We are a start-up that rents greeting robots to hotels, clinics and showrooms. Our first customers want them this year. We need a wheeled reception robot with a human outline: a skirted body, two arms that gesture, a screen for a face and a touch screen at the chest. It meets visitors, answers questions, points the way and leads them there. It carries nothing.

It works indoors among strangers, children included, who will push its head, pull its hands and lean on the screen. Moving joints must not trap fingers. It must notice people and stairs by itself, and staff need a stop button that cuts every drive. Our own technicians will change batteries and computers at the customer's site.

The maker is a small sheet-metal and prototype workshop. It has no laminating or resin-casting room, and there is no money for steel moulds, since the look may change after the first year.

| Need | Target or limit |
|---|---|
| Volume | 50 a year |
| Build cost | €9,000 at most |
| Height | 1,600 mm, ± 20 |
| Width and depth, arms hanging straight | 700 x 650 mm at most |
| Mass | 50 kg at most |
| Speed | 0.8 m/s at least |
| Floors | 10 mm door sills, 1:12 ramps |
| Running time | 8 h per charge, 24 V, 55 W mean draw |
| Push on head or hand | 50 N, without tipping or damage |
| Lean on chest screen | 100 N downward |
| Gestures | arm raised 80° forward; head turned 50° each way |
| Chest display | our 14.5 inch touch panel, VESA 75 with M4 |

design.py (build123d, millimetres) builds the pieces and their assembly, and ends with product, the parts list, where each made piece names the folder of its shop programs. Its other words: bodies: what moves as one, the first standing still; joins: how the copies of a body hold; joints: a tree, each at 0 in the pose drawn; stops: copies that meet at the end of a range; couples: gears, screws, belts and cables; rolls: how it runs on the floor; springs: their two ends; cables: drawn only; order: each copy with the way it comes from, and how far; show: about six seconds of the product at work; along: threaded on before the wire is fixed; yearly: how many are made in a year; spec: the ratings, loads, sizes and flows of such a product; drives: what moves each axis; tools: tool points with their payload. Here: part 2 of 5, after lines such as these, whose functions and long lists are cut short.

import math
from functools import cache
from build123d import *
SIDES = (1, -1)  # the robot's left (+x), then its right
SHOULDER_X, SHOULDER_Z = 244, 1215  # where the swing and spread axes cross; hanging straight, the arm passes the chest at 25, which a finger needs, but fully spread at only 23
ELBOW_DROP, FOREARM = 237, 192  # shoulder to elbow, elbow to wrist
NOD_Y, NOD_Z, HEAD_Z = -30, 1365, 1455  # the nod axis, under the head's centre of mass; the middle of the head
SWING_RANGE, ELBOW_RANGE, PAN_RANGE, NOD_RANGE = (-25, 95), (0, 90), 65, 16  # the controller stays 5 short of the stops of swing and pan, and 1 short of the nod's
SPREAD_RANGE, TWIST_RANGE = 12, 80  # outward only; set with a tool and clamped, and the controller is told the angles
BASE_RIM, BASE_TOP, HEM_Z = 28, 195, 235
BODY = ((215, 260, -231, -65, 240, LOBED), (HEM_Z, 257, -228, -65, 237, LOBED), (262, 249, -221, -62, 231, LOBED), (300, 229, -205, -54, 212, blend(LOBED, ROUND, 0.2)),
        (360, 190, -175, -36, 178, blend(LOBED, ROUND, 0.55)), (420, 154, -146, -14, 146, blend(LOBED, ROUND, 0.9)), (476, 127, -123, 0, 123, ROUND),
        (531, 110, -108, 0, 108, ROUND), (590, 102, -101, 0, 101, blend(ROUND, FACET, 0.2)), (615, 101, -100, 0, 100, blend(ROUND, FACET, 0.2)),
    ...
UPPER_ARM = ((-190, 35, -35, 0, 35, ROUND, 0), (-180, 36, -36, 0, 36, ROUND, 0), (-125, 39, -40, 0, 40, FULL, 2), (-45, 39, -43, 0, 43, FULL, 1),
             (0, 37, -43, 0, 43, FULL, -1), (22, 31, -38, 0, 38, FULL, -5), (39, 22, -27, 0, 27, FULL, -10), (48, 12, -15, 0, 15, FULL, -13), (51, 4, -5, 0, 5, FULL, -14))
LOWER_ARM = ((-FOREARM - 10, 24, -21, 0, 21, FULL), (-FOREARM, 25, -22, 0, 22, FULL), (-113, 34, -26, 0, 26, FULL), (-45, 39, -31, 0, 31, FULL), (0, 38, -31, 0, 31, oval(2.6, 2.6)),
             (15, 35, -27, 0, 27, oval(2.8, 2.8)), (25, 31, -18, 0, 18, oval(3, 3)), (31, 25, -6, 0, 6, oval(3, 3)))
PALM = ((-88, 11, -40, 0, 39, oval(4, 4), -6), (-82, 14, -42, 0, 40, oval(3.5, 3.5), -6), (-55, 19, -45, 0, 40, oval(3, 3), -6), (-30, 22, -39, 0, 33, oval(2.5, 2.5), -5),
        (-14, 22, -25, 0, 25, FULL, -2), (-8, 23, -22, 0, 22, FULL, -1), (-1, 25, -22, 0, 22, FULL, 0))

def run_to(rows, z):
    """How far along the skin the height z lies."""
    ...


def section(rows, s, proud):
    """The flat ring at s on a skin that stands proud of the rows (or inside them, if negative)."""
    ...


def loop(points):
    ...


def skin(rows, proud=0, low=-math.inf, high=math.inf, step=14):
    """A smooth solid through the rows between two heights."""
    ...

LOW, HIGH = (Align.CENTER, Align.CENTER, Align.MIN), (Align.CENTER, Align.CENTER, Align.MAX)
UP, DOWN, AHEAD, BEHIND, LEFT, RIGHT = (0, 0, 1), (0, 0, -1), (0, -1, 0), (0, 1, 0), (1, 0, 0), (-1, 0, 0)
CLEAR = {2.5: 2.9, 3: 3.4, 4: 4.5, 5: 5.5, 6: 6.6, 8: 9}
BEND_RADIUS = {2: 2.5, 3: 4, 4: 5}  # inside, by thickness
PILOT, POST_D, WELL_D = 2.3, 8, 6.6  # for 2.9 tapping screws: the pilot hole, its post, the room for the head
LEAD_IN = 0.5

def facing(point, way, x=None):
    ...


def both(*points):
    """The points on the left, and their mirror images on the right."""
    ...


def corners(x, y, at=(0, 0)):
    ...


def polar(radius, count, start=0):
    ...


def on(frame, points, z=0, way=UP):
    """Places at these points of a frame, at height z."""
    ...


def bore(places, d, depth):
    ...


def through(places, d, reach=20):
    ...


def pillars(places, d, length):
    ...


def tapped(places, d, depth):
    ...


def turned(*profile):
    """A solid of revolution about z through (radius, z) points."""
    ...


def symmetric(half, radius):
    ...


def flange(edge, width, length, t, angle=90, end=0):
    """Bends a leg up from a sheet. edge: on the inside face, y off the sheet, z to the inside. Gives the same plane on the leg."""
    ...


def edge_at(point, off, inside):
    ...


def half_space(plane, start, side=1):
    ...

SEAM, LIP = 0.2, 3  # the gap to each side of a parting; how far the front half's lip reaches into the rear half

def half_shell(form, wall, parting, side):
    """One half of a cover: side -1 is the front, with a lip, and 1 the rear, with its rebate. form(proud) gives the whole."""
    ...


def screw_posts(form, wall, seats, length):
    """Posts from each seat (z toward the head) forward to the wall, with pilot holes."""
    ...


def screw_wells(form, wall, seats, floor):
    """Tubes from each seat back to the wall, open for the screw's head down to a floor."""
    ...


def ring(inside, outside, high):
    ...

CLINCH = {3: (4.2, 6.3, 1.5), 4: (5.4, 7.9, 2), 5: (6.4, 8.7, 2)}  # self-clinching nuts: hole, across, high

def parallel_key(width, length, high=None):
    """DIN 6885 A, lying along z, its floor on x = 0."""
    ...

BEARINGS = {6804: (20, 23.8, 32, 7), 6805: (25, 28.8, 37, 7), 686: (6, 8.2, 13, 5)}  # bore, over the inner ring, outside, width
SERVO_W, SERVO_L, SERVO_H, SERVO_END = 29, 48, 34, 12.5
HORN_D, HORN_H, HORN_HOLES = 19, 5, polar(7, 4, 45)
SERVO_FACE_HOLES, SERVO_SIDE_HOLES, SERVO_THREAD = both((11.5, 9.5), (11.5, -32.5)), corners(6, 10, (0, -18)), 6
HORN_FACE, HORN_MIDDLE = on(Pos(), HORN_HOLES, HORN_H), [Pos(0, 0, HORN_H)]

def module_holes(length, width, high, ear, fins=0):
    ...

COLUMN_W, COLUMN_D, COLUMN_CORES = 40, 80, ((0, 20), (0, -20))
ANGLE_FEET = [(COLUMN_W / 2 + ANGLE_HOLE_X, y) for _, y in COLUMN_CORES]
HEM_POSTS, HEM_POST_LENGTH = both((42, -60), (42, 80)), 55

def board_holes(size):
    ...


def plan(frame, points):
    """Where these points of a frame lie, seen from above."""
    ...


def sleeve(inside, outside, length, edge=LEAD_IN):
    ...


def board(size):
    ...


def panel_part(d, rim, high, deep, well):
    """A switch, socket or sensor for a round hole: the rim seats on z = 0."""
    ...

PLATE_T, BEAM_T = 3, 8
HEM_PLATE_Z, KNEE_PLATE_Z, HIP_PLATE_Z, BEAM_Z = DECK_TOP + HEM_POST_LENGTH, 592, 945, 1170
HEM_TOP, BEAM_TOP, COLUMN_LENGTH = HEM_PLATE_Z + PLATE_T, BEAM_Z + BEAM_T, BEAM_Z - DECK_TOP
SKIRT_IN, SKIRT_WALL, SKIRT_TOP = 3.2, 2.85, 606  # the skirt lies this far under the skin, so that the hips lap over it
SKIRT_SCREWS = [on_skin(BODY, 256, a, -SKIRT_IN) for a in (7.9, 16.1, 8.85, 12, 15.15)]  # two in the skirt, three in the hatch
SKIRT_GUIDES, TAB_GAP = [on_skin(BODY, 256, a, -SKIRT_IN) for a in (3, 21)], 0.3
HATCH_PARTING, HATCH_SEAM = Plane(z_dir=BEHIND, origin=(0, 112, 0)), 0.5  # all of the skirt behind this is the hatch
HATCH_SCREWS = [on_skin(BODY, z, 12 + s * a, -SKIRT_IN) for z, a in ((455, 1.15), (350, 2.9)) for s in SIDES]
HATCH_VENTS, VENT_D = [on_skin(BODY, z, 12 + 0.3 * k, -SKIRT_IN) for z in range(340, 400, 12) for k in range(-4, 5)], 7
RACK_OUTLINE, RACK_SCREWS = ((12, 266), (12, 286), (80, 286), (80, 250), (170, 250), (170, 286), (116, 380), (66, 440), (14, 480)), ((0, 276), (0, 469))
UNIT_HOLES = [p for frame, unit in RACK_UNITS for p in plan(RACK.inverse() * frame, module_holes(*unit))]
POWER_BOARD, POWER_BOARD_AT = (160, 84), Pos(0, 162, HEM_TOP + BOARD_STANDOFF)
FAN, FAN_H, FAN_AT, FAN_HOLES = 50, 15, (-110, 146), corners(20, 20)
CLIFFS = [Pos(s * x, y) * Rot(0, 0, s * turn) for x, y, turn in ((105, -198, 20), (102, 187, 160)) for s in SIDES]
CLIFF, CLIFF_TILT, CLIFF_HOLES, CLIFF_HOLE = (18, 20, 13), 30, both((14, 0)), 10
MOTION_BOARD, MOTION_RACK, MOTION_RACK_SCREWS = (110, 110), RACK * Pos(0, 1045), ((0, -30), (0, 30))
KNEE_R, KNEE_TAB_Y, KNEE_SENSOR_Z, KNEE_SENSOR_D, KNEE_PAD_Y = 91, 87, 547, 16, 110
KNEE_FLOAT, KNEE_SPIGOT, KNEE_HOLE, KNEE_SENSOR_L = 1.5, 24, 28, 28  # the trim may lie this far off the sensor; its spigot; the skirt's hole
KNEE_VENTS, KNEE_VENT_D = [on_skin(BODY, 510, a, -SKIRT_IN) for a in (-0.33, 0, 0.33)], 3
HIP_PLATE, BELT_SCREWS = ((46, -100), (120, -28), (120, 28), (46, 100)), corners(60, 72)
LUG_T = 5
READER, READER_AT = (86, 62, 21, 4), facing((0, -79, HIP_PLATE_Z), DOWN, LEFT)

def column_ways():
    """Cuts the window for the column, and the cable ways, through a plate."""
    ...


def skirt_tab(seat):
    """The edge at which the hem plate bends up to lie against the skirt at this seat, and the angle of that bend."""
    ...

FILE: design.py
@cache
def make_hem_plate():
    rim = section(BODY, run_to(BODY, HEM_TOP), -SKIRT_IN - SKIRT_WALL - 2.5)
    with BuildPart() as plate:
        extrude(Face(Wire([loop([(p.X, p.Y, 0) for p in rim])])), PLATE_T, dir=UP)
        for seat in SKIRT_SCREWS + SKIRT_GUIDES:
            edge, angle, rise = skirt_tab(seat)
            with BuildSketch(edge):
                Rectangle(24, 30, align=(Align.CENTER, Align.MIN))
                with Locations(*both((10, 0))):
                    SlotOverall(12, 4, rotation=90)  # bend reliefs
            extrude(amount=-PLATE_T, mode=Mode.SUBTRACT)
            flange(edge, 16, rise + 6, PLATE_T, angle, end=3)
        through([Pos(0, 0, -HEM_PLATE_Z) * seat for seat in SKIRT_SCREWS], CLINCH[3][0], 9)
        column_ways()
        through(HEM_POSTS, CLEAR[5])
        through(plan(Pos(*FAN_AT), FAN_HOLES), CLINCH[4][0])
        through(plan(POWER_BOARD_AT, board_holes(POWER_BOARD)) + [p for c in CLIFFS for p in plan(c, CLIFF_HOLES)], 3)
        through(CLIFFS, CLIFF_HOLE)
        through(plan(Pos(*FAN_AT), polar(9, 5) + polar(18.5, 12)), 6.5)  # the fan blows out through these
    return plate.part


@cache
def make_cliff_sensor():
    """Hangs under z = 0 and looks along -y, down at the floor."""
    (wide, long, high), lean = CLIFF, math.tan(math.radians(CLIFF_TILT))
    with BuildPart() as sensor:
        with BuildSketch():
            RectangleRounded(2 * wide, 14, 3)
        extrude(amount=-2)
        with BuildSketch(Plane.YZ):
            Polygon((-long / 2, 0), (high * lean - long / 2, -high), (long / 2, -high), (long / 2, 0), align=None)
        extrude(amount=wide / 2, both=True)
        through(CLIFF_HOLES, CLEAR[3])
        bore([facing((x, (high * lean - long) / 2, -high / 2), (0, -1, -lean)) for x in (-4, 4)], 6, 1)  # emitter and receiver
    return sensor.part


@cache
def make_electronics_rack():
    """z = 0 is the face that carries the units. The leads from the power board pass under its arch."""
    with BuildPart() as rack:
        with BuildSketch():
            add(symmetric(RACK_OUTLINE, 6))
        extrude(amount=-PLATE_T)
        through(RACK_SCREWS, CLEAR[6])
        through(UNIT_HOLES, CLINCH[4][0])
    return rack.part


@cache
def make_motion_rack():
    with BuildPart() as rack:
        with BuildSketch():
            RectangleRounded(*MOTION_BOARD, 5)
        extrude(amount=-PLATE_T)
        through(MOTION_RACK_SCREWS, CLEAR[6])
        through(board_holes(MOTION_BOARD), 3)
    return rack.part


@cache
def make_power_board():
    return board(POWER_BOARD)


@cache
def make_motion_board():
    return board(MOTION_BOARD)


@cache
def make_fan():
    with BuildPart() as fan:
        with BuildSketch():
            RectangleRounded(FAN, FAN, 4)
            Circle(FAN / 2 - 1.5, mode=Mode.SUBTRACT)
            Circle(10)
            with PolarLocations(16.5, 7):
                Rectangle(17, 2, rotation=25)
        extrude(amount=FAN_H)
        through(FAN_HOLES, 4.3)
    return fan.part


@cache
def make_knee_plate():
    fold, drop = KNEE_TAB_Y - PLATE_T - BEND_RADIUS[PLATE_T], KNEE_PLATE_Z - KNEE_SENSOR_Z
    with BuildPart() as plate:
        with BuildSketch():
            Circle(KNEE_R)
            Rectangle(200, 2 * fold, mode=Mode.INTERSECT)
        extrude(amount=PLATE_T)
        for s in SIDES:
            flange(edge_at((0, s * fold, 0), (0, s, 0), DOWN), 34, drop + 12, PLATE_T, end=8)
        through([facing((0, 0, -drop), BEHIND)], KNEE_SENSOR_D, 100)
        column_ways()
        through(ANGLE_FEET, CLINCH[5][0])
    return plate.part


@cache
def make_hip_plate():
    with BuildPart() as plate:
        with BuildSketch():
            add(symmetric(HIP_PLATE, 15))
        extrude(amount=PLATE_T)
        column_ways()
        through(ANGLE_FEET, CLINCH[5][0])
        through(BELT_SCREWS, CLINCH[4][0])
        through(plan(READER_AT, module_holes(*READER)), 3)
    return plate.part


# ---------------------------------------------------------------- skirt, hips and belt
HIP_WALL, HIP_TOP = 2.7, 900
# Edges seen from the front, from the middle outward: x, z
HIP_EDGE = ((20, 561), (66, 597), (170, 597))
TRIM_EDGE = ((19, 530), (70, 592), (170, 592))
BELT_EDGE = ((57, 873), (138, 892), (200, 892))
TRIM_LAP, TRIM_PROUD, BELT_PROUD, BELT_TOP, GLUE = 6, 1.8, 2.5, 972, 0.25
CARD_SLOT, CARD_Z, EYE_Z, EYE_D = (82, 3), 932, 912, 15
CHEST_WALL = 2.4


def outline_above(edge, lift=0, radius=25):
    return symmetric([(x, z + lift) for x, z in edge[:-1]] + [(edge[-1][0], edge[-1][1] + lift, 0), (edge[-1][0], 1100, 0)], radius)


def above(edge, lift=0, radius=25):
    """All that lies above an edge, right through from front to back."""
    return Solid.extrude(Plane.XZ.offset(-200) * outline_above(edge, lift, radius), (0, -400, 0))


def skirt_side(side):
    """The formed wall ahead of the hatch's parting (-1) or behind it (1)."""
    wall = skin(BODY, -SKIRT_IN, HEM_Z, SKIRT_TOP) & half_space(HATCH_PARTING, side * HATCH_SEAM, side)
    return wall.cut(skin(BODY, -SKIRT_IN - SKIRT_WALL, HEM_Z - 5, SKIRT_TOP + 5))


@cache
def make_skirt():
    with BuildPart() as skirt:
        add(skirt_side(-1))
        through(SKIRT_SCREWS[:2], CLEAR[3], 6)
        through([facing((0, 0, KNEE_SENSOR_Z), BEHIND)], KNEE_HOLE, 150)
        through(KNEE_VENTS, KNEE_VENT_D, 6)
    return skirt.part


@cache
def make_hatch_frame():
    """Bonded inside the skirt, round the top of its opening."""
    under = -SKIRT_IN - SKIRT_WALL - 0.1
    band = half_space(HATCH_PARTING, -14) & half_space(HATCH_PARTING, 3, -1)
    with BuildPart() as frame:
        add(skin(BODY, under, 328, 512) & band.fuse(*pillars([s * Pos(0, 0, -20) for s in HATCH_SCREWS], 22, 30)))
        add(skin(BODY, under - 2.7, 320, 520), mode=Mode.SUBTRACT)
        add(pillars([s * Pos(0, 0, -13) for s in HATCH_SCREWS], POST_D, 9))
        bore(HATCH_SCREWS, PILOT, 11.5)
    return frame.part


@cache
def make_hatch():
    """Opens the skirt from the hem to the knee, 400 wide.."""
    with BuildPart() as hatch:
        add(skirt_side(1))
        through(HATCH_VENTS, VENT_D, 6)  # air inlet
        through(HATCH_SCREWS + SKIRT_SCREWS[2:], CLEAR[3], 6)
    return hatch.part


@cache
def make_hip_shell():
    """The front one; the rear one is the same."""
    with BuildPart() as hips:
        add(skin(BODY, 0, HIP_EDGE[0][1] - 12, HIP_TOP + 20, step=8) & half_space(Plane.XZ, SEAM))
        add(skin(BODY, -HIP_WALL, HIP_EDGE[0][1] - 17, HIP_TOP + 25, step=8), mode=Mode.SUBTRACT)
        add(half_space(Plane.XY, HIP_TOP), mode=Mode.SUBTRACT)
        add(above(HIP_EDGE), mode=Mode.INTERSECT)
    return hips.part


@cache
def make_knee_trim():
    """Covers the hip shell's cut edge, closes the step down to the skirt and seats the range sensor."""
    seat = facing((0, -KNEE_PAD_Y, KNEE_SENSOR_Z), AHEAD)
    with BuildPart() as trim:
        add(skin(BODY, TRIM_PROUD, 512, 612) & half_space(Plane.XZ, SEAM))
        add(above(TRIM_EDGE, radius=18), mode=Mode.INTERSECT)
        add(above(HIP_EDGE, TRIM_LAP), mode=Mode.SUBTRACT)
        add(skin(BODY, 0.4 - SKIRT_IN, 505, 620), mode=Mode.SUBTRACT)
        add(skin(BODY, GLUE, 540, 625) & above(HIP_EDGE, -GLUE), mode=Mode.SUBTRACT)
        add(pillars([seat * Rot(180, 0, 0)], KNEE_SPIGOT, KNEE_PAD_Y - KNEE_TAB_Y))
        add(pillars([seat], 27, 10), mode=Mode.SUBTRACT)
        through([seat], KNEE_SENSOR_D + 2 * KNEE_FLOAT, 30)
    return trim.part


@cache
def make_range_sensor():
    """Screwed in with a pin spanner; its lead is plugged on behind afterwards, through the hatch."""
    with BuildPart() as sensor:
        add(panel_part(KNEE_SENSOR_D, 23, 3, KNEE_SENSOR_L, 12))
        bore(on(Pos(), both((8, 0)), 3), 2, 2)
    return sensor.part


def belt_half(side):
    """Laps over the hip shell's top, carries the lip on which the chest stands, and lies on the hip plate with two lugs. Side -1 is the front."""
    with BuildPart() as belt:
        add(skin(BODY, BELT_PROUD, 862, BELT_TOP + 9) & half_space(Plane.XZ, -side * SEAM, -side))
        add(above(BELT_EDGE), mode=Mode.INTERSECT)
        add(skin(BODY, GLUE - 0.05, 855, BELT_TOP - 3, step=7), mode=Mode.SUBTRACT)
        add(skin(BODY, 2 * GLUE, 855, HIP_TOP - 13, step=7), mode=Mode.SUBTRACT)  # room for the glue's bead
        add(skin(BODY, -CHEST_WALL - 2.4, BELT_TOP - 15, BELT_TOP + 16), mode=Mode.SUBTRACT)
        add(half_space(Plane.XY, BELT_TOP).cut(skin(BODY, -CHEST_WALL - 0.5, BELT_TOP - 12, BELT_TOP + 20)), mode=Mode.SUBTRACT)
        with BuildPart(mode=Mode.PRIVATE) as lugs:
            with Locations(*[(x, y + 22 * side, HIP_PLATE_Z + PLATE_T) for x, y in BELT_SCREWS if y * side > 0]):
                Box(16, 60, LUG_T, align=LOW)
        add(skin(BODY, 1.2, 930, 965) & lugs.part)
        through(on(Pos(), BELT_SCREWS, HIP_PLATE_Z), CLEAR[4], 12)
    return belt.part


EYE_AT = facing((0, -122, EYE_Z), AHEAD)


@cache
def make_belt_front():
    with BuildPart() as belt:
        add(belt_half(-1))
        with BuildSketch(Plane.XZ.offset(105)):
            with Locations((0, CARD_Z)):
                SlotOverall(*CARD_SLOT)
        extrude(amount=30, mode=Mode.SUBTRACT)
        add(pillars([EYE_AT * Rot(180, 0, 0)], EYE_D + 6, 8))
        through([EYE_AT], EYE_D + 0.4, 10)
    return belt.part


@cache
def make_belt_rear():
    return belt_half(1)


# ---------------------------------------------------------------- chest and screen
SCREEN_LEAN, SCREEN, SCREEN_DEEP, SCREEN_WALL, SCREEN_SPLIT = 20, (356, 220), 28, 2.2, 10
SCREEN_AT = Pos(0, -180, 1177) * Rot(90 - SCREEN_LEAN, 0, 0)  # the middle of its face, z toward the visitor
SEAT = SCREEN_AT * Pos(0, 0, -SCREEN_DEEP)  # the chest's flat front
PICTURE, PANEL, SCREEN_SCREWS = (322, 181), (336, 194, 14), [(x, s * 103) for x in (-150, 0, 150) for s in SIDES]
VESA = corners(37.5, 37.5)  # VESA 75, M4
SCREEN_WINDOWS, SCREEN_WINDOW = both((85, 25)), (50, 70, 12)  # in the chest and the screen's back, so that the plugs go straight in from inside the chest
SCREEN_SOCKETS, SCREEN_SOCKET_DEEP = {"video": (85, 40, 15, 6.2), "touch": (-85, 40, 8.5, 7.8), "power": (-85, 12, 6, 6)}, 8  # HDMI type A, USB type B, DC jack 5.5 x 2.1: x, y, size
CHEST_FLAT, NECK_D, SHAFT_HEAD_D = 181, 51, 36
SCOOP_Z, SCOOP, SCOOP_HIGH = 1277, (170, 126, 30), 42  # its floor leaves a finger 25 under the bowed head
BROW_Y, BROW, DEPTH_SLOT, DEPTH_EYE = 137.5, (180, 12), (-38, 39, 8), (29, 9)  # the depth camera's recess and windows, on the seat
DEPTH_CAMERA, DEPTH_X, DEPTH_POST, DEPTH_SCREWS = (110, 16, 14), -14, 6.5, ((-75, 126), (47, 126))
CHEST_PARTING = Plane(z_dir=BEHIND, origin=(0, 0, 0))
CHEST_SCREWS = [facing((x, 0, z), BEHIND) for x, z in both((98, 1045), (104, 1260))]
STOP_AT, STOP_PANEL, STOP_D, STOP_KEY = facing((0, 102, 1128), BEHIND, LEFT), 6, 22, (3.2, 13)  # IEC 60947-5-1 22 mm hole with its key notch
# The screen's bracket hangs on two pins of a block on the beam, and is screwed to it from behind
BRACKET_W, BRACKET_Y, BRACKET_TOP, BRACKET_BLOCK, BRACKET_PIN = 66, -72, 1217, (70, 20, 30), (5, 24)
BRACKET_FEET, BRACKET_PIN_DEPTH, BRACKET_PIN_HOLE = both((28, BRACKET_Y + BRACKET_BLOCK[1] / 2)), 12, 5.2
BRACKET_SCREWS, BRACKET_PINS = ([facing((s * x, BRACKET_Y, z), AHEAD) for s in SIDES] for x, z in ((14, 1199), (20, 1187)))


@cache
def chest_form(proud):
    with BuildPart() as form:
        add(skin(BODY, proud, BELT_TOP + 0.5 + 2 * proud, step=11))
        Box(2 * (CHEST_FLAT + proud), 900, 4000, mode=Mode.INTERSECT)
        add(half_space(Plane(SEAT), proud), mode=Mode.SUBTRACT)
        for rise in (0, SCOOP_HIGH):  # room for the chin
            with BuildSketch(Plane.XY.offset(SCOOP_Z + proud + rise)):
                RectangleRounded(SCOOP[0] + 2 * rise - proud, SCOOP[1] + 2 * rise - proud, SCOOP[2] + rise - proud / 2)
        loft(ruled=True, mode=Mode.SUBTRACT)
    return form.part


def chest_openings():
    through([facing((0, 0, SHOULDER_Z), LEFT)], SHAFT_HEAD_D + 3, 200)
    through([(0, 0, SCOOP_Z)], NECK_D + 2, 12)


@cache
def make_chest_front():
    inside = [SEAT * facing((x, y, -CHEST_WALL - DEPTH_POST), DOWN) for x, y in DEPTH_SCREWS]
    with BuildPart() as chest:
        add(half_shell(chest_form, CHEST_WALL, CHEST_PARTING, -1))
        chest_openings()
        screw_posts(chest_form, CHEST_WALL, CHEST_SCREWS, 13)
        with BuildSketch(Plane(SEAT)):
            with Locations((0, BROW_Y)):
                SlotOverall(*BROW)
        extrude(amount=-0.5, mode=Mode.SUBTRACT)
        with BuildSketch(Plane(SEAT)):
            with Locations((DEPTH_SLOT[0], BROW_Y)):
                SlotOverall(*DEPTH_SLOT[1:])
            with Locations((DEPTH_EYE[0], BROW_Y)):
                Circle(DEPTH_EYE[1] / 2)
            with Locations(*SCREEN_WINDOWS):
                RectangleRounded(*SCREEN_WINDOW)
            with Locations(*VESA):
                Circle(CLEAR[4] / 2)
        extrude(amount=-CHEST_WALL - 1, mode=Mode.SUBTRACT)
        add(pillars([p * Rot(180, 0, 0) for p in inside], POST_D, DEPTH_POST + 1))
        bore(inside, PILOT, DEPTH_POST + 1.6)
    return chest.part


@cache
def make_chest_rear():
    with BuildPart() as chest:
        add(half_shell(chest_form, CHEST_WALL, CHEST_PARTING, 1))
        chest_openings()
        screw_wells(chest_form, CHEST_WALL, CHEST_SCREWS, 4)
        add(pillars([STOP_AT * Rot(180, 0, 0)], 48, STOP_PANEL))
        bore([STOP_AT * Pos(0, 0, -STOP_PANEL)], 44, 6)  # the nut stands free, with room for its socket
        through([STOP_AT], STOP_D + 0.4, 10)
        with Locations(STOP_AT):
            Box(*STOP_KEY, 20, align=(Align.CENTER, Align.MAX, Align.CENTER), mode=Mode.SUBTRACT)
        with BuildSketch(Plane.XZ.offset(-70)):
            with Locations(*[(0, z) for z in range(1196, 1240, 9)]):
                SlotOverall(90, 3.5)  # vents
        extrude(amount=-50, mode=Mode.SUBTRACT)
    return chest.part


@cache
def make_stop_button():
    with BuildPart() as button:
        add(turned((0, -16), (STOP_D / 2, -16), (STOP_D / 2, 0), (14.75, 0), (14.75, 11), (9, 11), (9, 20), (20, 20), (20, 32), (17, 37), (10, 39), (0, 39)))
        Box(STOP_KEY[0] - 0.3, STOP_KEY[1] - 0.3, 2, align=(Align.CENTER, Align.MAX, Align.MAX))
    return button.part


@cache
def make_stop_contacts():
    with BuildPart() as block:
        with Locations((0, 0, -12)):
            Box(30, 38, 35, align=HIGH)
        bore([(0, 0, -12)], STOP_D, 4)
    return block.part


@cache
def make_depth_camera():
    """Its windows lie on z = 0, in the seat's coordinates."""
    with BuildPart() as camera:
        with Locations((DEPTH_X, BROW_Y - 2.5)):
            Box(*DEPTH_CAMERA, align=HIGH)
        with Locations(*[(x, y + 2, -DEPTH_POST) for x, y in DEPTH_SCREWS]):
            Box(16, 14, 2, align=HIGH)
        through(DEPTH_SCREWS, CLEAR[3])
        bore([(x, BROW_Y) for x in (DEPTH_SLOT[0] - 14, DEPTH_SLOT[0] + 14, DEPTH_EYE[0])], 6, 1)
    return camera.part


@cache
def make_screen_bracket():
    """Reaches forward from its block and hangs behind the chest's seat.."""
    r, seat = BEND_RADIUS[PLATE_T], Plane(SEAT)
    back = BRACKET_Y - PLATE_T - r
    front = back + (seat.to_local_coords(Vector(0, back, BRACKET_TOP - r)).Z + CHEST_WALL + PLATE_T + r) / -seat.z_dir.Y
    with BuildPart() as bracket:
        with Locations((0, (front + back) / 2, BRACKET_TOP)):
            Box(BRACKET_W, back - front, PLATE_T, align=LOW)
        flange(edge_at((0, back, BRACKET_TOP), BEHIND, DOWN), BRACKET_W, BRACKET_TOP - r - BEAM_TOP - 1, PLATE_T, end=3)
        flange(edge_at((0, front, BRACKET_TOP), AHEAD, DOWN), BRACKET_W, 30, PLATE_T, 90 - SCREEN_LEAN)
        with BuildSketch(seat.offset(-CHEST_WALL)):
            RectangleRounded(92, 92, 6)
        extrude(amount=-PLATE_T)
        through(BRACKET_SCREWS, CLINCH[5][0], 6)
        through(BRACKET_PINS, BRACKET_PIN_HOLE, 6)
        through(on(SEAT, VESA), CLEAR[4], 7)
    return bracket.part


@cache
def make_bracket_block():
    with BuildPart() as block:
        with Locations((0, BRACKET_FEET[0][1], BEAM_TOP)):
            Box(*BRACKET_BLOCK, align=LOW)
        through(on(Pos(), BRACKET_FEET, BEAM_TOP), CLEAR[5], 40)
        through(BRACKET_SCREWS, CLEAR[5], 30)
        through(BRACKET_PINS, PIN_SEAT, 30)
    return block.part


def screen_outline(inset):
    return symmetric([(SCREEN[0] / 2 - inset, s * (SCREEN[1] / 2 - inset)) for s in (-1, 1)], 7 - inset)


@cache
def make_screen_bezel():
    with BuildPart() as bezel:
        extrude(screen_outline(0), SCREEN_SPLIT, dir=DOWN)
        fillet(bezel.faces().sort_by(Axis.Z)[-1].edges(), 2)
        extrude(Pos(0, 0, -2.5) * screen_outline(SCREEN_WALL), SCREEN_SPLIT, dir=DOWN, mode=Mode.SUBTRACT)
        Box(*PICTURE, 10, mode=Mode.SUBTRACT)
        chamfer(bezel.faces().sort_by(Axis.Z)[-1].inner_wires()[0].edges(), 1.2)
        with BuildSketch(Plane.XY.offset(-2)):  # a rib round the panel
            Rectangle(PANEL[0] + 6, PANEL[1] + 6)
            Rectangle(PANEL[0] + 2, PANEL[1] + 2, mode=Mode.SUBTRACT)
        extrude(amount=2 - SCREEN_SPLIT)
        seats = on(Pos(), SCREEN_SCREWS, -SCREEN_SPLIT - 4, DOWN)
        add(pillars([s * Rot(180, 0, 0) for s in seats], POST_D, SCREEN_SPLIT + 2))
        bore(seats, PILOT, 11)
    return bezel.part


@cache
def make_screen_back():
    with BuildPart() as back:
        extrude(Pos(0, 0, -SCREEN_SPLIT - SEAM) * screen_outline(0), SCREEN_DEEP - SCREEN_SPLIT - SEAM, dir=DOWN)
        fillet(back.faces().sort_by(Axis.Z)[0].edges(), 2)
        extrude(screen_outline(SCREEN_WALL), SCREEN_DEEP - SCREEN_WALL, dir=DOWN, mode=Mode.SUBTRACT)
        seats = on(Pos(), SCREEN_SCREWS, -SCREEN_SPLIT - 4, DOWN)
        add(pillars(seats, WELL_D + 2.4, SCREEN_DEEP - SCREEN_SPLIT - 5))
        through(seats, CLEAR[3], 5)
        add(pillars([s * Pos(0, 0, 4) for s in seats], WELL_D, 20), mode=Mode.SUBTRACT)
        through(on(Pos(), VESA, -SCREEN_DEEP), CLEAR[4], 4)
        with BuildSketch(Plane.XY.offset(-SCREEN_DEEP)):
            with Locations(*SCREEN_WINDOWS):
                RectangleRounded(*SCREEN_WINDOW)
        extrude(amount=SCREEN_WALL, mode=Mode.SUBTRACT)
    return back.part


PANEL_THREADS = on(Pos(), VESA, SCREEN_WALL - SCREEN_DEEP, DOWN)[::-1]


@cache
def make_touch_panel():
    with BuildPart() as panel:
        with Locations((0, 0, -2.5)):
            Box(*PANEL, align=HIGH)
        with Locations((0, 0, SCREEN_WALL - SCREEN_DEEP)):
            Box(210, 140, 12, align=LOW)  # its controller
        bore(PANEL_THREADS, 4, 9)
        for x, y, *size in SCREEN_SOCKETS.values():
            with Locations((x, y, SCREEN_WALL - SCREEN_DEEP)):
                Box(*size, SCREEN_SOCKET_DEEP, align=LOW, mode=Mode.SUBTRACT)
    return panel.part


# ---------------------------------------------------------------- shoulder drives. Along the axis, z is the distance from the robot's middle
HOUSING_IN, HOUSING_OUT, HOUSING_W, HOUSING_UP, HOUSING_LIP = 95, 133, 54, 24, 4
HOUSING_LEDGE, HOUSING_THREADS = 1.5, {4: 10, 5: 12}
HOUSING_FEET, HOUSING_FACE = [(x, y) for x in (105, 123) for y in (-22.5, 22.5)], corners(16, 16)  # a driver passes beside the motor, and through the large pulley
SHOULDER_SEATS = (HOUSING_IN + HOUSING_LIP, HOUSING_OUT - 7)  # where the two 6804 bearings begin
BELT_PITCH, BELT_W, BELT_TEETH, SMALL_TEETH, LARGE_TEETH, BELT_CENTRES = 5, 9, 60, 20, 40, 73.3  # HTD 5M
PULLEY_FACE, PULLEY_HUB, PULLEY_START, PULLEY_END, PULLEY_FLANGE = 10.3, 138, 145.5, 158.2, 1.2
MOTOR_HOLES, MOTOR_PLATE_T, MOTOR_SLIDE, PULLEY_ACCESS = polar(14, 4, 45), 4, 2, 8
PLUG_WAY = 11  # a bore that passes a servo's plug, JST EH-3, 9.5 x 3.8
SHAFT_D, SHAFT_BORE, SHAFT_IN, TONGUE_IN, TONGUE_OUT, TONGUE = 20, PLUG_WAY, 77, 220, 258, (7, 14)
SHAFT_KEY, SHAFT_KEY_HIGH, SHAFT_KEY_DEPTH = (6, 18, 147.5), 4, 2.5  # DIN 6885-3, the low key: width, length, middle
STOP_PIN_R, FRICTION_T = 15, 2
PIN_D, PIN_SEAT, PIN_PLAY = 5, 4.98, 0.3  # the stop pins, m6: 0.012 to 0.032 tight in their reamed holes; to each side in their slots
RING_D, RING_W, RING_SHIM, READER_HOLES = 34, 10, (SHAFT_D, 28, 2), ((0, 23), (0, -23))
READER_X, SWING_STOP_IN = SHAFT_IN + RING_W / 2, SHAFT_IN + RING_W + RING_SHIM[2]
# The swing stop sits on two flats of the shaft, where the encoder's ring and shim hold it
SHAFT_FLATS, SWING_STOP_T, SWING_STOP_HUB, SWING_STOP_PLAY, SWING_FINGER_W, SWING_FINGER_LEAN = 16, 5, 36, 0.3, 12, 45
# A stub in the small pulley runs in a 686 bearing outside the belt, which takes the belt's pull off the gearbox
PULLEY_POST_R, PULLEY_POST_LENGTH, PULLEY_POST_STUD = 24, 25, 8
PULLEY_POSTS, PULLEY_BRACKET = [*both((PULLEY_POST_R, 0)), (0, PULLEY_POST_R)], ((8, -12), (30, -5), (30, 4), (4, 30))
PULLEY_BRACKET_IN = HOUSING_OUT + MOTOR_PLATE_T + PULLEY_POST_LENGTH
PULLEY_JOURNAL = PULLEY_BRACKET_IN + (PLATE_T - BEARINGS[686][3]) / 2
STUB_SPIGOT, STUB_COLLAR = (8.03, 4.5), (11, 2)  # diameter and length; the spigot is pressed into the pulley's 8 H7 bore
NECK_POSTS, NECK_POST_LENGTH = corners(44, 30), 50
BEAM = ((52, BRACKET_Y), (66, -42), (HOUSING_OUT, -36), (HOUSING_OUT, 36), (66, 42))


@cache
def make_shoulder_beam():
    with BuildPart() as beam:
        with BuildSketch():
            add(symmetric(BEAM, 6))
        extrude(amount=BEAM_T)
        through(COLUMN_CORES, CLEAR[8])
        through(both(*HOUSING_FEET), CLEAR[5])
        through(BRACKET_FEET, 5)
        through(NECK_POSTS, 4)
        through(both(*plan(Pos(READER_X, 0), READER_HOLES)), 3)
    return beam.part


HOUSING_DROP = SHOULDER_Z - BEAM_TOP

@cache
def make_shoulder_housing():
    _, _, seat, _ = BEARINGS[6804]
    with BuildPart() as housing:
        with Locations((0, -HOUSING_DROP, HOUSING_IN)):
            Box(HOUSING_W, HOUSING_DROP + HOUSING_UP, HOUSING_OUT - HOUSING_IN, align=(Align.CENTER, Align.MIN, Align.MIN))
        add(turned((0, HOUSING_IN), (seat / 2 - HOUSING_LEDGE, HOUSING_IN), (seat / 2 - HOUSING_LEDGE, SHOULDER_SEATS[0]), (seat / 2, SHOULDER_SEATS[0]), (seat / 2, HOUSING_OUT - LEAD_IN),
                   (seat / 2 + LEAD_IN, HOUSING_OUT), (0, HOUSING_OUT)), mode=Mode.SUBTRACT)
        tapped(on(Pos(), HOUSING_FACE, HOUSING_OUT), 4, HOUSING_THREADS[4])
        tapped([facing((y, -HOUSING_DROP, x), AHEAD) for x, y in HOUSING_FEET], 5, HOUSING_THREADS[5])
    return housing.part


@cache
def make_shoulder_spacer():
    return sleeve(29, 31.9, SHOULDER_SEATS[1] - SHOULDER_SEATS[0] - 7, 0.3)


@cache
def make_shoulder_inner_spacer():
    """Carries the pressing force from one inner ring to the other, past the balls."""
    return sleeve(SHAFT_D + 0.1, 23.6, SHOULDER_SEATS[1] - SHOULDER_SEATS[0] - 7, 0.3)


@cache
def make_motor_plate():
    """Closes the bearing bore; it slides in its slots to take the belt and to tighten it."""
    with BuildPart() as plate:
        with BuildSketch():
            add(symmetric([(HOUSING_W / 2 - 4, -BELT_CENTRES - 21), (PULLEY_POST_R + 7, -BELT_CENTRES), (HOUSING_W / 2, -HOUSING_DROP), (HOUSING_W / 2, HOUSING_UP + MOTOR_SLIDE)], 6))
            Circle(14.5, mode=Mode.SUBTRACT)
            with Locations(*HOUSING_FACE):
                SlotOverall(CLEAR[4] + 2 * MOTOR_SLIDE, CLEAR[4], rotation=90, mode=Mode.SUBTRACT)
        extrude(amount=MOTOR_PLATE_T)
        through([(0, -BELT_CENTRES)], 22.2)
        through(plan(Pos(0, -BELT_CENTRES), MOTOR_HOLES), CLEAR[3])
        through(plan(Pos(0, -BELT_CENTRES), PULLEY_POSTS), 4)
    return plate.part


@cache
def make_shoulder_motor():
    """Planetary gear motor with its encoder; the flange lies on z = 0."""
    with BuildPart() as motor:
        add(turned((0, -110.5), (16, -110.5), (16, -96.5), (17.9, -96.5), (17.9, -39.5), (18, -39.5), (18, 0), (11, 0), (11, 2.5), (0, 2.5)))
        bore([(0, 0, 2.5)], 8.1, 10)
        bore(MOTOR_HOLES, 3, 7)
    return motor.part


@cache
def make_shoulder_motor_shaft():
    with BuildPart() as shaft:
        with Locations((0, 0, -7.5)):
            Cylinder(4, 27.5, align=LOW)
        with Locations((4, 0, 5)):
            Box(2, 8, 15, align=LOW, mode=Mode.SUBTRACT)
    return shaft.part


def pulley(teeth, hub, d, flanged):
    r = teeth * BELT_PITCH / (2 * math.pi) - 0.57
    with BuildPart() as wheel:
        with BuildSketch(Plane.XY.offset(PULLEY_START + flanged * PULLEY_FLANGE)):
            Circle(r)
            with PolarLocations(r, teeth):
                SlotOverall(4.4, 3.3, mode=Mode.SUBTRACT)
        extrude(amount=PULLEY_FACE if flanged else PULLEY_END - PULLEY_START)
        if flanged:
            add(pillars([Pos(0, 0, PULLEY_START), Pos(0, 0, PULLEY_END - PULLEY_FLANGE)], 2 * r + 5, PULLEY_FLANGE))
        add(pillars([Pos(0, 0, PULLEY_HUB)], hub, PULLEY_START - PULLEY_HUB))
        through([(0, 0, PULLEY_HUB)], d, 40)
    return wheel.part


PULLEY_SCREW = facing((9, 0, 141.8), LEFT)


@cache
def make_small_pulley():
    with BuildPart() as wheel:
        add(pulley(SMALL_TEETH, 20, 8, flanged=True))
        through([PULLEY_SCREW], 4, 6)
    return wheel.part


@cache
def make_pulley_stub():
    (spigot, deep), (collar, high), (d, land, _, width) = STUB_SPIGOT, STUB_COLLAR, BEARINGS[686]
    start, end = PULLEY_END - deep, PULLEY_JOURNAL + width
    with BuildPart() as stub:
        add(turned((0, start), (spigot / 2 - 0.3, start), (spigot / 2, start + 0.3), (spigot / 2, PULLEY_END), (collar / 2, PULLEY_END), (collar / 2, PULLEY_END + high),
                   (land / 2, PULLEY_END + high), (land / 2, PULLEY_JOURNAL), (d / 2, PULLEY_JOURNAL), (d / 2, end - LEAD_IN), (d / 2 - LEAD_IN, end), (0, end)))
    return stub.part


@cache
def make_pulley_bracket():
    """Slides onto the bearing, and finds its place there before its screws and the belt are tightened."""
    with BuildPart() as bracket:
        with BuildSketch():
            add(symmetric(PULLEY_BRACKET, 5))
        extrude(amount=PLATE_T)
        through([(0, 0)], BEARINGS[686][2])
        through(PULLEY_POSTS, CLEAR[4])
    return bracket.part


@cache
def make_large_pulley():
    """Without flanges, so that the belt slides on. With the arm hanging plumb its holes stand over the motor plate's screws."""
    with BuildPart() as wheel:
        add(pulley(LARGE_TEETH, 34, SHAFT_D, flanged=False))
        through(on(Pos(), HOUSING_FACE, PULLEY_START), PULLEY_ACCESS)
        with Locations((0, 0, PULLEY_HUB)):
            Box(SHAFT_D / 2 + 1.6, SHAFT_KEY[0], 40, align=(Align.MIN, Align.CENTER, Align.MIN), mode=Mode.SUBTRACT)
    return wheel.part


@cache
def make_pulley_spacer():
    """Bears on the inner ring only, and leaves the motor plate room to slide."""
    return sleeve(SHAFT_D + 0.1, 23.6, PULLEY_HUB - HOUSING_OUT, 0.3)


@cache
def make_shoulder_belt():
    large, small = (n * BELT_PITCH / (2 * math.pi) for n in (LARGE_TEETH, SMALL_TEETH))
    lean = math.asin((large - small) / BELT_CENTRES)
    wrap, run = large * (math.pi / 2 + lean), BELT_CENTRES * math.cos(lean)

    def point(s, out):  # s along the pitch line from the top of the large pulley, down its +x side
        if s < wrap:
            return (large + out) * math.sin(s / large), (large + out) * math.cos(s / large)
        if s < wrap + run:
            return (large + out) * math.cos(lean) - (s - wrap) * math.sin(lean), -(large + out) * math.sin(lean) - (s - wrap) * math.cos(lean)
        a = lean + (s - wrap - run) / small
        return (small + out) * math.cos(a), -BELT_CENTRES - (small + out) * math.sin(a)

    tooth = ((-1.5, -0.57), (-0.8, -2.3), (0.8, -2.3), (1.5, -0.57))
    side = [point(k * BELT_PITCH + s, out) for k in range(BELT_TEETH // 2 + 1) for s, out in tooth][2:-2]
    with BuildPart() as belt:
        with BuildSketch(Plane.XY.offset((PULLEY_START + PULLEY_END - BELT_W) / 2)):
            with BuildLine():
                (a, b), (c, d) = point(wrap, 1.2), point(wrap + run, 1.2)
                ThreePointArc((-a, b), (0, large + 1.2), (a, b))
                Line((a, b), (c, d))
                ThreePointArc((c, d), (0, -BELT_CENTRES - small - 1.2), (-c, d))
                Line((-c, d), (-a, b))
            make_face()
            add(symmetric(side, 0), mode=Mode.SUBTRACT)
        extrude(amount=BELT_W)
    return belt.part


SHAFT_GROOVE = (19, SHOULDER_SEATS[0] - 1.3, SHOULDER_SEATS[0])  # DIN 471 20


def shoulder_shaft_as_turned():
    r, head, way, (groove, start, end) = SHAFT_D / 2, SHAFT_HEAD_D / 2, SHAFT_BORE / 2, SHAFT_GROOVE
    return turned((way, SHAFT_IN), (r - 1, SHAFT_IN), (r, SHAFT_IN + 1), (r, start), (groove / 2, start), (groove / 2, end), (r, end), (r, PULLEY_END),
                  (head - 1, PULLEY_END), (head, PULLEY_END + 1), (head, TONGUE_OUT - 1), (head - 1, TONGUE_OUT), (way, TONGUE_OUT))


@cache
def make_shoulder_shaft():
    """Hollow for the arm's cable. Its head is milled to a tongue, on the +x side, on which the arm spreads."""
    with BuildPart() as shaft:
        add(shoulder_shaft_as_turned())
        with Locations((TONGUE[0] - 20, 0, TONGUE_IN), (TONGUE[1] + 20, 0, TONGUE_IN)):
            Box(40, 40, 50, align=LOW, mode=Mode.SUBTRACT)
        add(Pos(SHAFT_D / 2 - SHAFT_KEY_DEPTH, 0, SHAFT_KEY[2]) * parallel_key(*SHAFT_KEY[:2]), mode=Mode.SUBTRACT)
        through([facing((0, 0, SHOULDER_X), LEFT)], 8)
        through([facing((0, 0, SHOULDER_X - STOP_PIN_R), LEFT)], PIN_SEAT)
        with Locations(*[(0, s * (SHAFT_FLATS / 2 + 5), SWING_STOP_IN + SWING_STOP_T) for s in SIDES]):
            Box(SHAFT_D, 10, 30, align=HIGH, mode=Mode.SUBTRACT)
    return shaft.part


@cache
def make_swing_stop():
    """At each end of the swing one of its fingers lands on the shoulder beam. x is behind, y up."""
    reach = (HOUSING_DROP - SWING_FINGER_W / 2) / math.cos(math.radians(SWING_FINGER_LEAN))
    with BuildPart() as stop:
        with BuildSketch() as outline:
            Circle(SWING_STOP_HUB / 2)
            for lean, end in zip((-SWING_FINGER_LEAN, SWING_FINGER_LEAN), SWING_RANGE):
                with PolarLocations(reach / 2, 1, 270 + lean + end):
                    SlotCenterToCenter(reach, SWING_FINGER_W)
            fillet(outline.vertices().sort_by_distance((0, 0, 0))[:4], 6)
        extrude(amount=SWING_STOP_T)
        with BuildSketch():
            Circle((SHAFT_D + SWING_STOP_PLAY) / 2)
            Rectangle(SWING_STOP_HUB, SHAFT_FLATS + SWING_STOP_PLAY, mode=Mode.INTERSECT)
        extrude(amount=SWING_STOP_T, mode=Mode.SUBTRACT)
    return stop.part


RING_SCREW = facing((SHAFT_D / 2 + 6, 0, RING_W / 2), LEFT)


@cache
def make_encoder_ring():
    with BuildPart() as hub:
        add(ring(SHAFT_D + 0.04, RING_D, RING_W))
        through([RING_SCREW], 4, 8)
    return hub.part


@cache
def make_encoder_reader():
    with BuildPart() as reader:
        with BuildSketch():
            RectangleRounded(12, 56, 3)
        extrude(amount=2)
        Box(12, 30, HOUSING_DROP - RING_D / 2 - 0.5, align=LOW)
        through(READER_HOLES, CLEAR[3])
    return reader.part


@cache
def make_spread_friction_washer():
    return ring(8.4, 20, FRICTION_T)


@cache
def make_twist_friction_washer():
    return ring(SPINDLE_D + 0.3, 26, FRICTION_T)


# ---------------------------------------------------------------- arms. The origin is the shoulder, or for the forearm the elbow
ARM_WALL, ARM_END, CUFF_TOP, CUFF_END = 2.4, -180, -181, -204
SPAR_TUBE, SPAR_WALL, SPAR_TOP = (25, 10, 4), 2, -16  # width, depth, corner
SPAR_W, SPAR_PLATE_T, SPAR_LAP, FOOT_Z = 46, 5, 34, -175  # the plates; how far the head laps the tube; the foot's underside
SPAR_HEAD_Y = TONGUE[1] + FRICTION_T
SPAR_Y, SPAR_END = SPAR_HEAD_Y + SPAR_PLATE_T, FOOT_Z + SPAR_PLATE_T  # the tube's front face and its lower end
SPAR_MIDDLE, SPAR_BACK = SPAR_Y + SPAR_TUBE[1] / 2, SPAR_Y + SPAR_TUBE[1]
FOOT_R, FOOT_TOE, FOOT_DRAIN = 33, 24, 5
ARM_SCREW_Z, TWIST_PIN_R = (-60, -135), 16
SPINDLE_D, SPINDLE_BORE, SPINDLE_FLANGE, SPINDLE_STEM, SPINDLE_THREAD, SPINDLE_HOLE = 16, PLUG_WAY, (44, 6), 19, 12, 16.5  # M16 x 1
TWIST_PINS = [polar(TWIST_PIN_R, 1, 270 - s * TWIST_RANGE / 2)[0] for s in SIDES]  # the left arm's pin and the right arm's: each lets its arm turn outward only
SPINDLE_Z = FOOT_Z - FRICTION_T  # the flange's top
FORK_T, FORK_W, FORK_LEG, FORK_HOLE = 2, 30, 22, 15
FORK_SCREWS = corners(13, 7)
CUFF_R, CUFF_MOUTH, CUFF_HUB, CUFF_WALL, CUFF_LIP_W, CUFF_LIP_T = 37, 28.5, SPINDLE_FLANGE[0] / 2 - 0.6, 1.8, 2.5, 1.2  # the hub is stretched 3% on the spindle's flange, and hangs on it by the lip
CUFF_OUTSIDE = ((30, CUFF_END), (32.5, CUFF_END + 2), (CUFF_R, CUFF_TOP - 3), (CUFF_R, CUFF_TOP), (CUFF_HUB + CUFF_WALL, CUFF_TOP), (CUFF_HUB + CUFF_WALL, SPINDLE_Z + CUFF_LIP_T))
CUFF_INSIDE = ((CUFF_MOUTH, CUFF_END), (CUFF_MOUTH, CUFF_END + 1), (31, CUFF_END + 3), (CUFF_R - CUFF_WALL, CUFF_TOP - CUFF_WALL), (CUFF_HUB, CUFF_TOP - CUFF_WALL),
               (CUFF_HUB, SPINDLE_Z), (CUFF_HUB - CUFF_LIP_W, SPINDLE_Z), (CUFF_HUB - CUFF_LIP_W, SPINDLE_Z + CUFF_LIP_T))
FORK_Z, FORK_SPAN = SPINDLE_Z - SPINDLE_FLANGE[1], SERVO_H + 2 * HORN_H
ELBOW_SERVO = facing((SERVO_H / 2, 0, 0), LEFT, BEHIND)
LOWER_SPAR_Y, LOWER_SPAR_T, LOWER_SCREW_Z, WRIST_SCREW_Z = SERVO_W / 2, 3, (-70, -135), 14 - FOREARM
GUARD_IN, GUARD_SEAT, GUARD_OUT, GUARD_PLAY = 1, HORN_H + FORK_T, HORN_H + FORK_T + 2, 0.6  # from the servo's face
GUARD_SLOT_END = -FORK_LEG / 2 - 3
PIN_JOURNAL, PIN_SPIGOT, PIN_BORE, CHEEK_W, WING = GUARD_OUT + 1, 5, 2.7, 21, (-41, 20)  # the bearing's start, from the servo's face; the wing's middle and width
SMALL_SEAT = BEARINGS[686][2] + 0.03  # room for retaining compound
SPIGOT = (20, 14, 26)
FINGERS = ((-29, 68, -5), (-10, 84, -3), (10, 78, -2), (29, 60, -1))  # across the palm, length, fan
THUMB, THUMB_BALL, PALM_SEAMS = Pos(-6, -25, -28) * Rot(-48, 4, 0) * Rot(0, 0, -85), (24, 34), (-11, -66)  # the ball's diameter and length; the grooves at wrist and knuckles
ARM_PARTING = Plane(z_dir=BEHIND, origin=(0, 0, 0))


def stop_slot(radius, start, sweep, pin):
    """A curved slot whose ends stop a pin at the angles start and start + sweep."""
    play = math.degrees(PIN_PLAY / radius)
    slot = SlotArc(Edge.make_circle(radius, Plane.XY, start + play, start + sweep - play), pin + 2 * PIN_PLAY, mode=Mode.PRIVATE)
    add(slot, mode=Mode.SUBTRACT)


@cache
def make_arm_spar():
    with BuildPart() as spar:
        with BuildSketch(Plane((0, SPAR_MIDDLE, SPAR_END))):
            RectangleRounded(*SPAR_TUBE)
            offset(amount=-SPAR_WALL, mode=Mode.SUBTRACT)
        extrude(amount=SPAR_TOP - SPAR_END)
        through([facing((0, SPAR_MIDDLE, z), BEHIND) for z in ARM_SCREW_Z], CLEAR[3])
    return spar.part


@cache
def make_spar_head():
    """Its slots end the spread, one for each side of the robot."""
    with BuildPart() as head:
        with BuildSketch(Plane.XZ.offset(-SPAR_Y)):
            add(symmetric([(SPAR_TUBE[0] / 2 + 4, SPAR_TOP - SPAR_LAP), (SPAR_W / 2, SPAR_TOP), (SPAR_W / 2, 14)], 8))
            for start in (0, 180 - SPREAD_RANGE):
                stop_slot(STOP_PIN_R, start, SPREAD_RANGE, PIN_D)
            Circle(8.4 / 2, mode=Mode.SUBTRACT)
        extrude(amount=SPAR_PLATE_T)
    return head.part


@cache
def make_spar_foot():
    """Its slot ends the twist, so that no setting turns the forearm toward the body. The plating bath drains from the tube through it."""
    with BuildPart() as foot:
        with BuildSketch(Plane.XY.offset(FOOT_Z)):
            add(symmetric([(SPAR_W / 2, -FOOT_TOE), (SPAR_W / 2, FOOT_R + 1, 0)], 15))
            Circle(FOOT_R, mode=Mode.INTERSECT)
            stop_slot(TWIST_PIN_R, 270 - TWIST_RANGE / 2, TWIST_RANGE, PIN_D)
        extrude(amount=SPAR_PLATE_T)
        through([(0, 0, FOOT_Z)], SPINDLE_HOLE)
        through([(0, SPAR_MIDDLE, FOOT_Z)], FOOT_DRAIN)
    return foot.part


@cache
def make_twist_spindle():
    """Hollow for the elbow's cable; z = 0 is the flange's top."""
    (d, high), r = SPINDLE_FLANGE, SPINDLE_D / 2
    with BuildPart() as spindle:
        add(turned((0, -high), (d / 2 - 0.5, -high), (d / 2, 0.5 - high), (d / 2, -0.5), (d / 2 - 0.5, 0), (r, 0), (r, SPINDLE_STEM - 0.6), (r - 0.6, SPINDLE_STEM), (0, SPINDLE_STEM)))
        through([(0, 0)], SPINDLE_BORE)
        through(TWIST_PINS, PIN_SEAT)
        through(FORK_SCREWS, 3)
    return spindle.part


@cache
def make_elbow_fork():
    r = BEND_RADIUS[FORK_T]
    fold = FORK_Z - FORK_T - r
    with BuildPart() as fork:
        with Locations((0, 0, FORK_Z)):
            Box(FORK_SPAN - 2 * r, FORK_W, FORK_T, align=HIGH)
        for s in SIDES:
            flange(edge_at((s * (FORK_SPAN / 2 - r), 0, FORK_Z - FORK_T), (s, 0, 0), DOWN), FORK_W, fold + ELBOW_DROP + FORK_LEG / 2, FORK_T)
        with BuildSketch(Plane.YZ):
            add(symmetric([(FORK_W / 2, FORK_Z, 0), (FORK_W / 2, fold - 4, 0), (FORK_LEG / 2, fold - 12), (FORK_LEG / 2, -ELBOW_DROP - FORK_LEG / 2)], 10))
        extrude(amount=FORK_SPAN, both=True, mode=Mode.INTERSECT)
        through(on(Pos(0, 0, -ELBOW_DROP) * ELBOW_SERVO, HORN_HOLES), CLEAR[2.5], 60)
        through([Pos(0, 0, -ELBOW_DROP) * ELBOW_SERVO], PIN_SPIGOT, 60)
        through(on(Pos(), FORK_SCREWS, FORK_Z), CLEAR[3], 4)
        through([(0, 0, FORK_Z)], FORK_HOLE, 4)
    return fork.part


@cache
def make_cuff():
    """A soft boot, 40 Shore A, stretched over the spindle's flange. It hides the twist joint, and its open skirt folds away from a finger in the crook of the elbow."""
    with BuildPart() as cuff:
        add(turned(*CUFF_OUTSIDE, *CUFF_INSIDE[::-1]))
    return cuff.part


@cache
def make_elbow_guard():
    """Keyed and bonded on a leg of the fork, it fills the slot that the leg sweeps through, so that no finger gets in. Its seams"""
    with BuildPart() as guard:
        add(turned((27, GUARD_IN), (29, GUARD_IN), (26, GUARD_OUT), (0, GUARD_OUT), (0, GUARD_SEAT), (24.7, GUARD_SEAT)))
        with Locations((0, 0, GUARD_SEAT)):
            Box(40, FORK_LEG + 0.6, 10, align=(Align.MIN, Align.CENTER, Align.MAX), mode=Mode.SUBTRACT)
        through(HORN_MIDDLE, HORN_D + 0.6)
    return guard.part


def horn_pin(shoulder):
    """A journal for a 686 bearing, which stands with its spigot in the leg on a servo's horn. z = 0 is the servo's face."""
    d, land, _, width = BEARINGS[686]
    spigot, r, start, end = PIN_SPIGOT / 2 - 0.01, d / 2 - 0.005, HORN_H + 0.2, PIN_JOURNAL + width
    with BuildPart() as pin:
        add(turned((0, start), (spigot - 0.3, start), (spigot, start + 0.3), (spigot, shoulder), (land / 2, shoulder), (land / 2, PIN_JOURNAL), (r, PIN_JOURNAL),
                   (r, end - 0.3), (r - 0.3, end), (0, end)))
        through([(0, 0)], PIN_BORE)
    return pin.part


@cache
def make_elbow_pin():
    return horn_pin(GUARD_SEAT)


@cache
def make_forearm_spar():
    """Its two cheeks reach round the guards to the elbow's bearings, so that the servo gives only torque."""
    r, (middle, wide), cheek = BEND_RADIUS[LOWER_SPAR_T], WING, SERVO_H / 2 + PIN_JOURNAL
    low, high = middle - wide / 2, middle + wide / 2
    with BuildPart() as spar:
        with BuildSketch():
            add(symmetric([(7, LOWER_SCREW_Z[1] - 10), (11, low), (cheek - r, low, 0), (cheek - r, high, 0), (11, high), (11, -2)], 4))
        extrude(amount=LOWER_SPAR_T)
        for s in SIDES:
            leg = flange(edge_at((s * (cheek - r), middle, 0), (s, 0, 0), DOWN), wide, CHEEK_W, LOWER_SPAR_T, end=4)
            axis = leg.to_local_coords(Vector(s * cheek, 0, -LOWER_SPAR_Y))
            with BuildSketch(leg):
                with Locations((axis.X / 2, axis.Y)):
                    SlotCenterToCenter(abs(axis.X), CHEEK_W)
            extrude(amount=-LOWER_SPAR_T)
        through([facing((0, 0, -LOWER_SPAR_Y), LEFT)], SMALL_SEAT, 40)
        through(SERVO_SIDE_HOLES, CLEAR[2.5], 4)
        through([(0, z) for z in LOWER_SCREW_Z], CLEAR[3])
    return spar.part


@cache
def upper_arm_form(proud):
    return skin(UPPER_ARM, proud, ARM_END + 2 * proud, step=8)


def upper_arm_half(side):
    """A half of the left upper arm, with the shoulder's cap."""
    with BuildPart() as half:
        add(half_shell(upper_arm_form, ARM_WALL, ARM_PARTING, side))
        with BuildSketch(Plane.YZ.offset(-20)):
            with Locations((0, 3.5)):
                SlotOverall(SHAFT_HEAD_D + 10, SHAFT_HEAD_D + 3, rotation=90)
        extrude(amount=-30, mode=Mode.SUBTRACT)
        if side < 0:
            screw_posts(upper_arm_form, ARM_WALL, [facing((0, SPAR_Y, z), BEHIND) for z in ARM_SCREW_Z], 13)
        else:
            screw_wells(upper_arm_form, ARM_WALL, [facing((0, SPAR_BACK, z), BEHIND) for z in ARM_SCREW_Z], 3)
    return half.part


def mirrored(part):
    with BuildPart() as other:
        add(mirror(part, Plane.YZ, mode=Mode.PRIVATE))
    return other.part


@cache
def make_left_arm_front():
    return upper_arm_half(-1)


@cache
def make_left_arm_rear():
    return upper_arm_half(1)


@cache
def make_right_arm_front():
    return mirrored(make_left_arm_front())


@cache
def make_right_arm_rear():
    return mirrored(make_left_arm_rear())


@cache
def forearm_form(proud):
    return skin(LOWER_ARM, proud, -FOREARM - proud, step=8)


def forearm_openings():
    with Locations(*both((SERVO_H / 2 + (GUARD_IN + GUARD_OUT) / 2, 0, GUARD_SLOT_END))):
        Box(GUARD_OUT - GUARD_IN + 2 * GUARD_PLAY, 80, 60, align=LOW, mode=Mode.SUBTRACT)  # the elbow guards turn in these
    with Locations((0, 0, -FOREARM)):
        Box(SPIGOT[0] + 0.6, SPIGOT[1] + 0.6, 12, mode=Mode.SUBTRACT)


@cache
def make_forearm_front():
    with BuildPart() as half:
        add(half_shell(forearm_form, ARM_WALL, ARM_PARTING, -1))
        forearm_openings()
        screw_posts(forearm_form, ARM_WALL, [facing((0, LOWER_SPAR_Y, z), BEHIND) for z in LOWER_SCREW_Z], 13)
        screw_posts(forearm_form, ARM_WALL, [facing((0, -SPIGOT[1] / 2, WRIST_SCREW_Z), BEHIND)], 11)
        with BuildSketch(Plane.YZ, mode=Mode.PRIVATE) as oval_panel:
            with Locations((-12, -44)):
                SlotOverall(50, 19, rotation=90)
        add(extrude(Plane.YZ * oval_panel.sketch_local, 50, both=True, mode=Mode.PRIVATE).cut(forearm_form(-0.6)), mode=Mode.SUBTRACT)
    return half.part


@cache
def make_forearm_rear():
    with BuildPart() as half:
        add(half_shell(forearm_form, ARM_WALL, ARM_PARTING, 1))
        forearm_openings()
        screw_wells(forearm_form, ARM_WALL, [facing((0, LOWER_SPAR_Y + LOWER_SPAR_T, z), BEHIND) for z in LOWER_SCREW_Z], 3)
        screw_wells(forearm_form, ARM_WALL, [facing((0, SPIGOT[1] / 2, WRIST_SCREW_Z), BEHIND)], 3)
    return half.part


def finger(root, length, d, curl, stub=None):
    """A rounded finger that leaves root along -z and curls toward -x; with stub, only so much of it, cut off square."""
    radius = length / math.radians(curl)
    tip = 0.42 * d
    rows = [(s, d / 2 + (tip - d / 2) * max(s, 0) / (length - tip)) for s in (-8 + (length - tip + 8) * k / 8 for k in range(9))]
    rows += [(length - tip + tip * math.sin(math.radians(a)), tip * math.cos(math.radians(a))) for a in (25, 50, 75)]
    if stub:
        rows = [(-6 + (stub + 6) * k / 5, d / 2 - 0.2 * k) for k in range(6)]
    return Solid.make_loft([root * Pos(-radius, 0, 0) * Rot(0, math.degrees(s / radius), 0) * Pos(radius, 0, 0) * Wire.make_circle(r) for s, r in rows])


@cache
def make_left_hand():
    """Its origin is the wrist; the palm looks along -x and the thumb lies ahead."""
    knuckles, inward = PALM[0][0], PALM[0][-1]
    with BuildPart() as hand:
        add(skin(PALM, step=5))
        add([Solid.make_box(200, 200, 1.2, Plane((-100, -100, z))).cut(skin(PALM, -0.6, z - 3, z + 4)) for z in PALM_SEAMS], mode=Mode.SUBTRACT)
        add(skin(PALM, -2.2, knuckles + 12, -12, step=6), mode=Mode.SUBTRACT)
        add([finger(Pos(inward, y, knuckles) * Rot(fan, 0, 0), length, 16, 28) for y, length, fan in FINGERS])
        add(finger(THUMB, 68, 20, 58))
        add(finger(THUMB, 68, THUMB_BALL[0], 58, stub=THUMB_BALL[1]))
        with Locations((0, 0, -2)):
            Box(*SPIGOT[:2], SPIGOT[2] + 2, align=LOW)
        chamfer(hand.faces().sort_by(Axis.Z)[-1].edges(), 1)
        through(both((6, 0, 0)), 5, 30)  # lets the powder out
        through([facing((0, 0, FOREARM + WRIST_SCREW_Z), BEHIND)], CLEAR[3], 10)
    return hand.part


@cache
def make_right_hand():
    return mirrored(make_left_hand())


# ---------------------------------------------------------------- neck
NECK_PLATE_T, NECK_PLATE = 4, ((52, -70), (52, 39))
NECK_PLATE_Z = BEAM_TOP + NECK_POST_LENGTH
NECK_Z = NECK_PLATE_Z + NECK_PLATE_T
NECK_FLANGE, NECK_BODY, NECK_HIGH, NECK_SCREWS = (66, 4), 46, 40, polar(29, 4, 45)
COLLAR_SCREWS = polar(29, 2)
NECK_SEATS = (0, NECK_HIGH - 4 - 7)  # where the two 6805 bearings begin, above the plate
MODULE, PAN_TEETH, PINION_TEETH, GEAR_W, BACKLASH = 1, 64, 32, 8, 0.1
GEAR_Z, GEAR_HUB = NECK_Z - HORN_H - 2 - GEAR_W, (42, 9)
PAN_SERVO = facing((0, -MODULE * (PAN_TEETH + PINION_TEETH) / 2, NECK_Z), DOWN, AHEAD)
PAN_D, PAN_BORE, PAN_FOOT, PAN_FLAT = 25, 16, GEAR_Z - GEAR_HUB[1], 11.5
# A pin in the pan gear runs in a slot of the neck plate. The servo then turns 260 degrees at most, so that its sensor gives the head's angle at power-up
PAN_PIN, PAN_PIN_SEAT, PAN_PIN_R = (4, 14), 3.98, 23.5
PAN_GROOVE = (23.9, NECK_Z - 1.3, NECK_Z)  # DIN 471 25
YOKE_Y, YOKE_Z, YOKE_W, YOKE_HALF, YOKE_SCREWS, PAN_FLANGE = -13, 1328, 64, 47, polar(18, 4, 45), (45, 8)
NOD_SERVO, YOKE_RIGHT = facing((YOKE_HALF, NOD_Y, NOD_Z), LEFT, UP), facing((-YOKE_HALF, NOD_Y, NOD_Z), RIGHT, DOWN)
CHEEK_X, COLLAR_END, YOKE_HOLE = YOKE_HALF + HORN_H, 1319, 18
# The head nods in two 686 bearings, so that the servo gives only torque. The right one is clamped, and takes a push from either side; the left one lies in a bracket outside the horn
NOD_POST_HALF, NOD_POST_BACK, NOD_POST_EDGE, NOD_POST_LENGTH = 22, 42, 5, 8
# Each cheek of the head has a tail, given by half width and reach, which two posts on the yoke's leg stop
NOD_TAIL, NOD_STOPS = ((13, 0, 0), (6.5, 38), (6.5, 52)), both((-NOD_POST_HALF, -NOD_POST_BACK))
NOD_POSTS = [(-NOD_POST_HALF, 0), *NOD_STOPS]  # on the servo's face
NOD_STANDOFFS = on(NOD_SERVO, NOD_POSTS, PLATE_T) + on(YOKE_RIGHT, NOD_STOPS, PLATE_T)
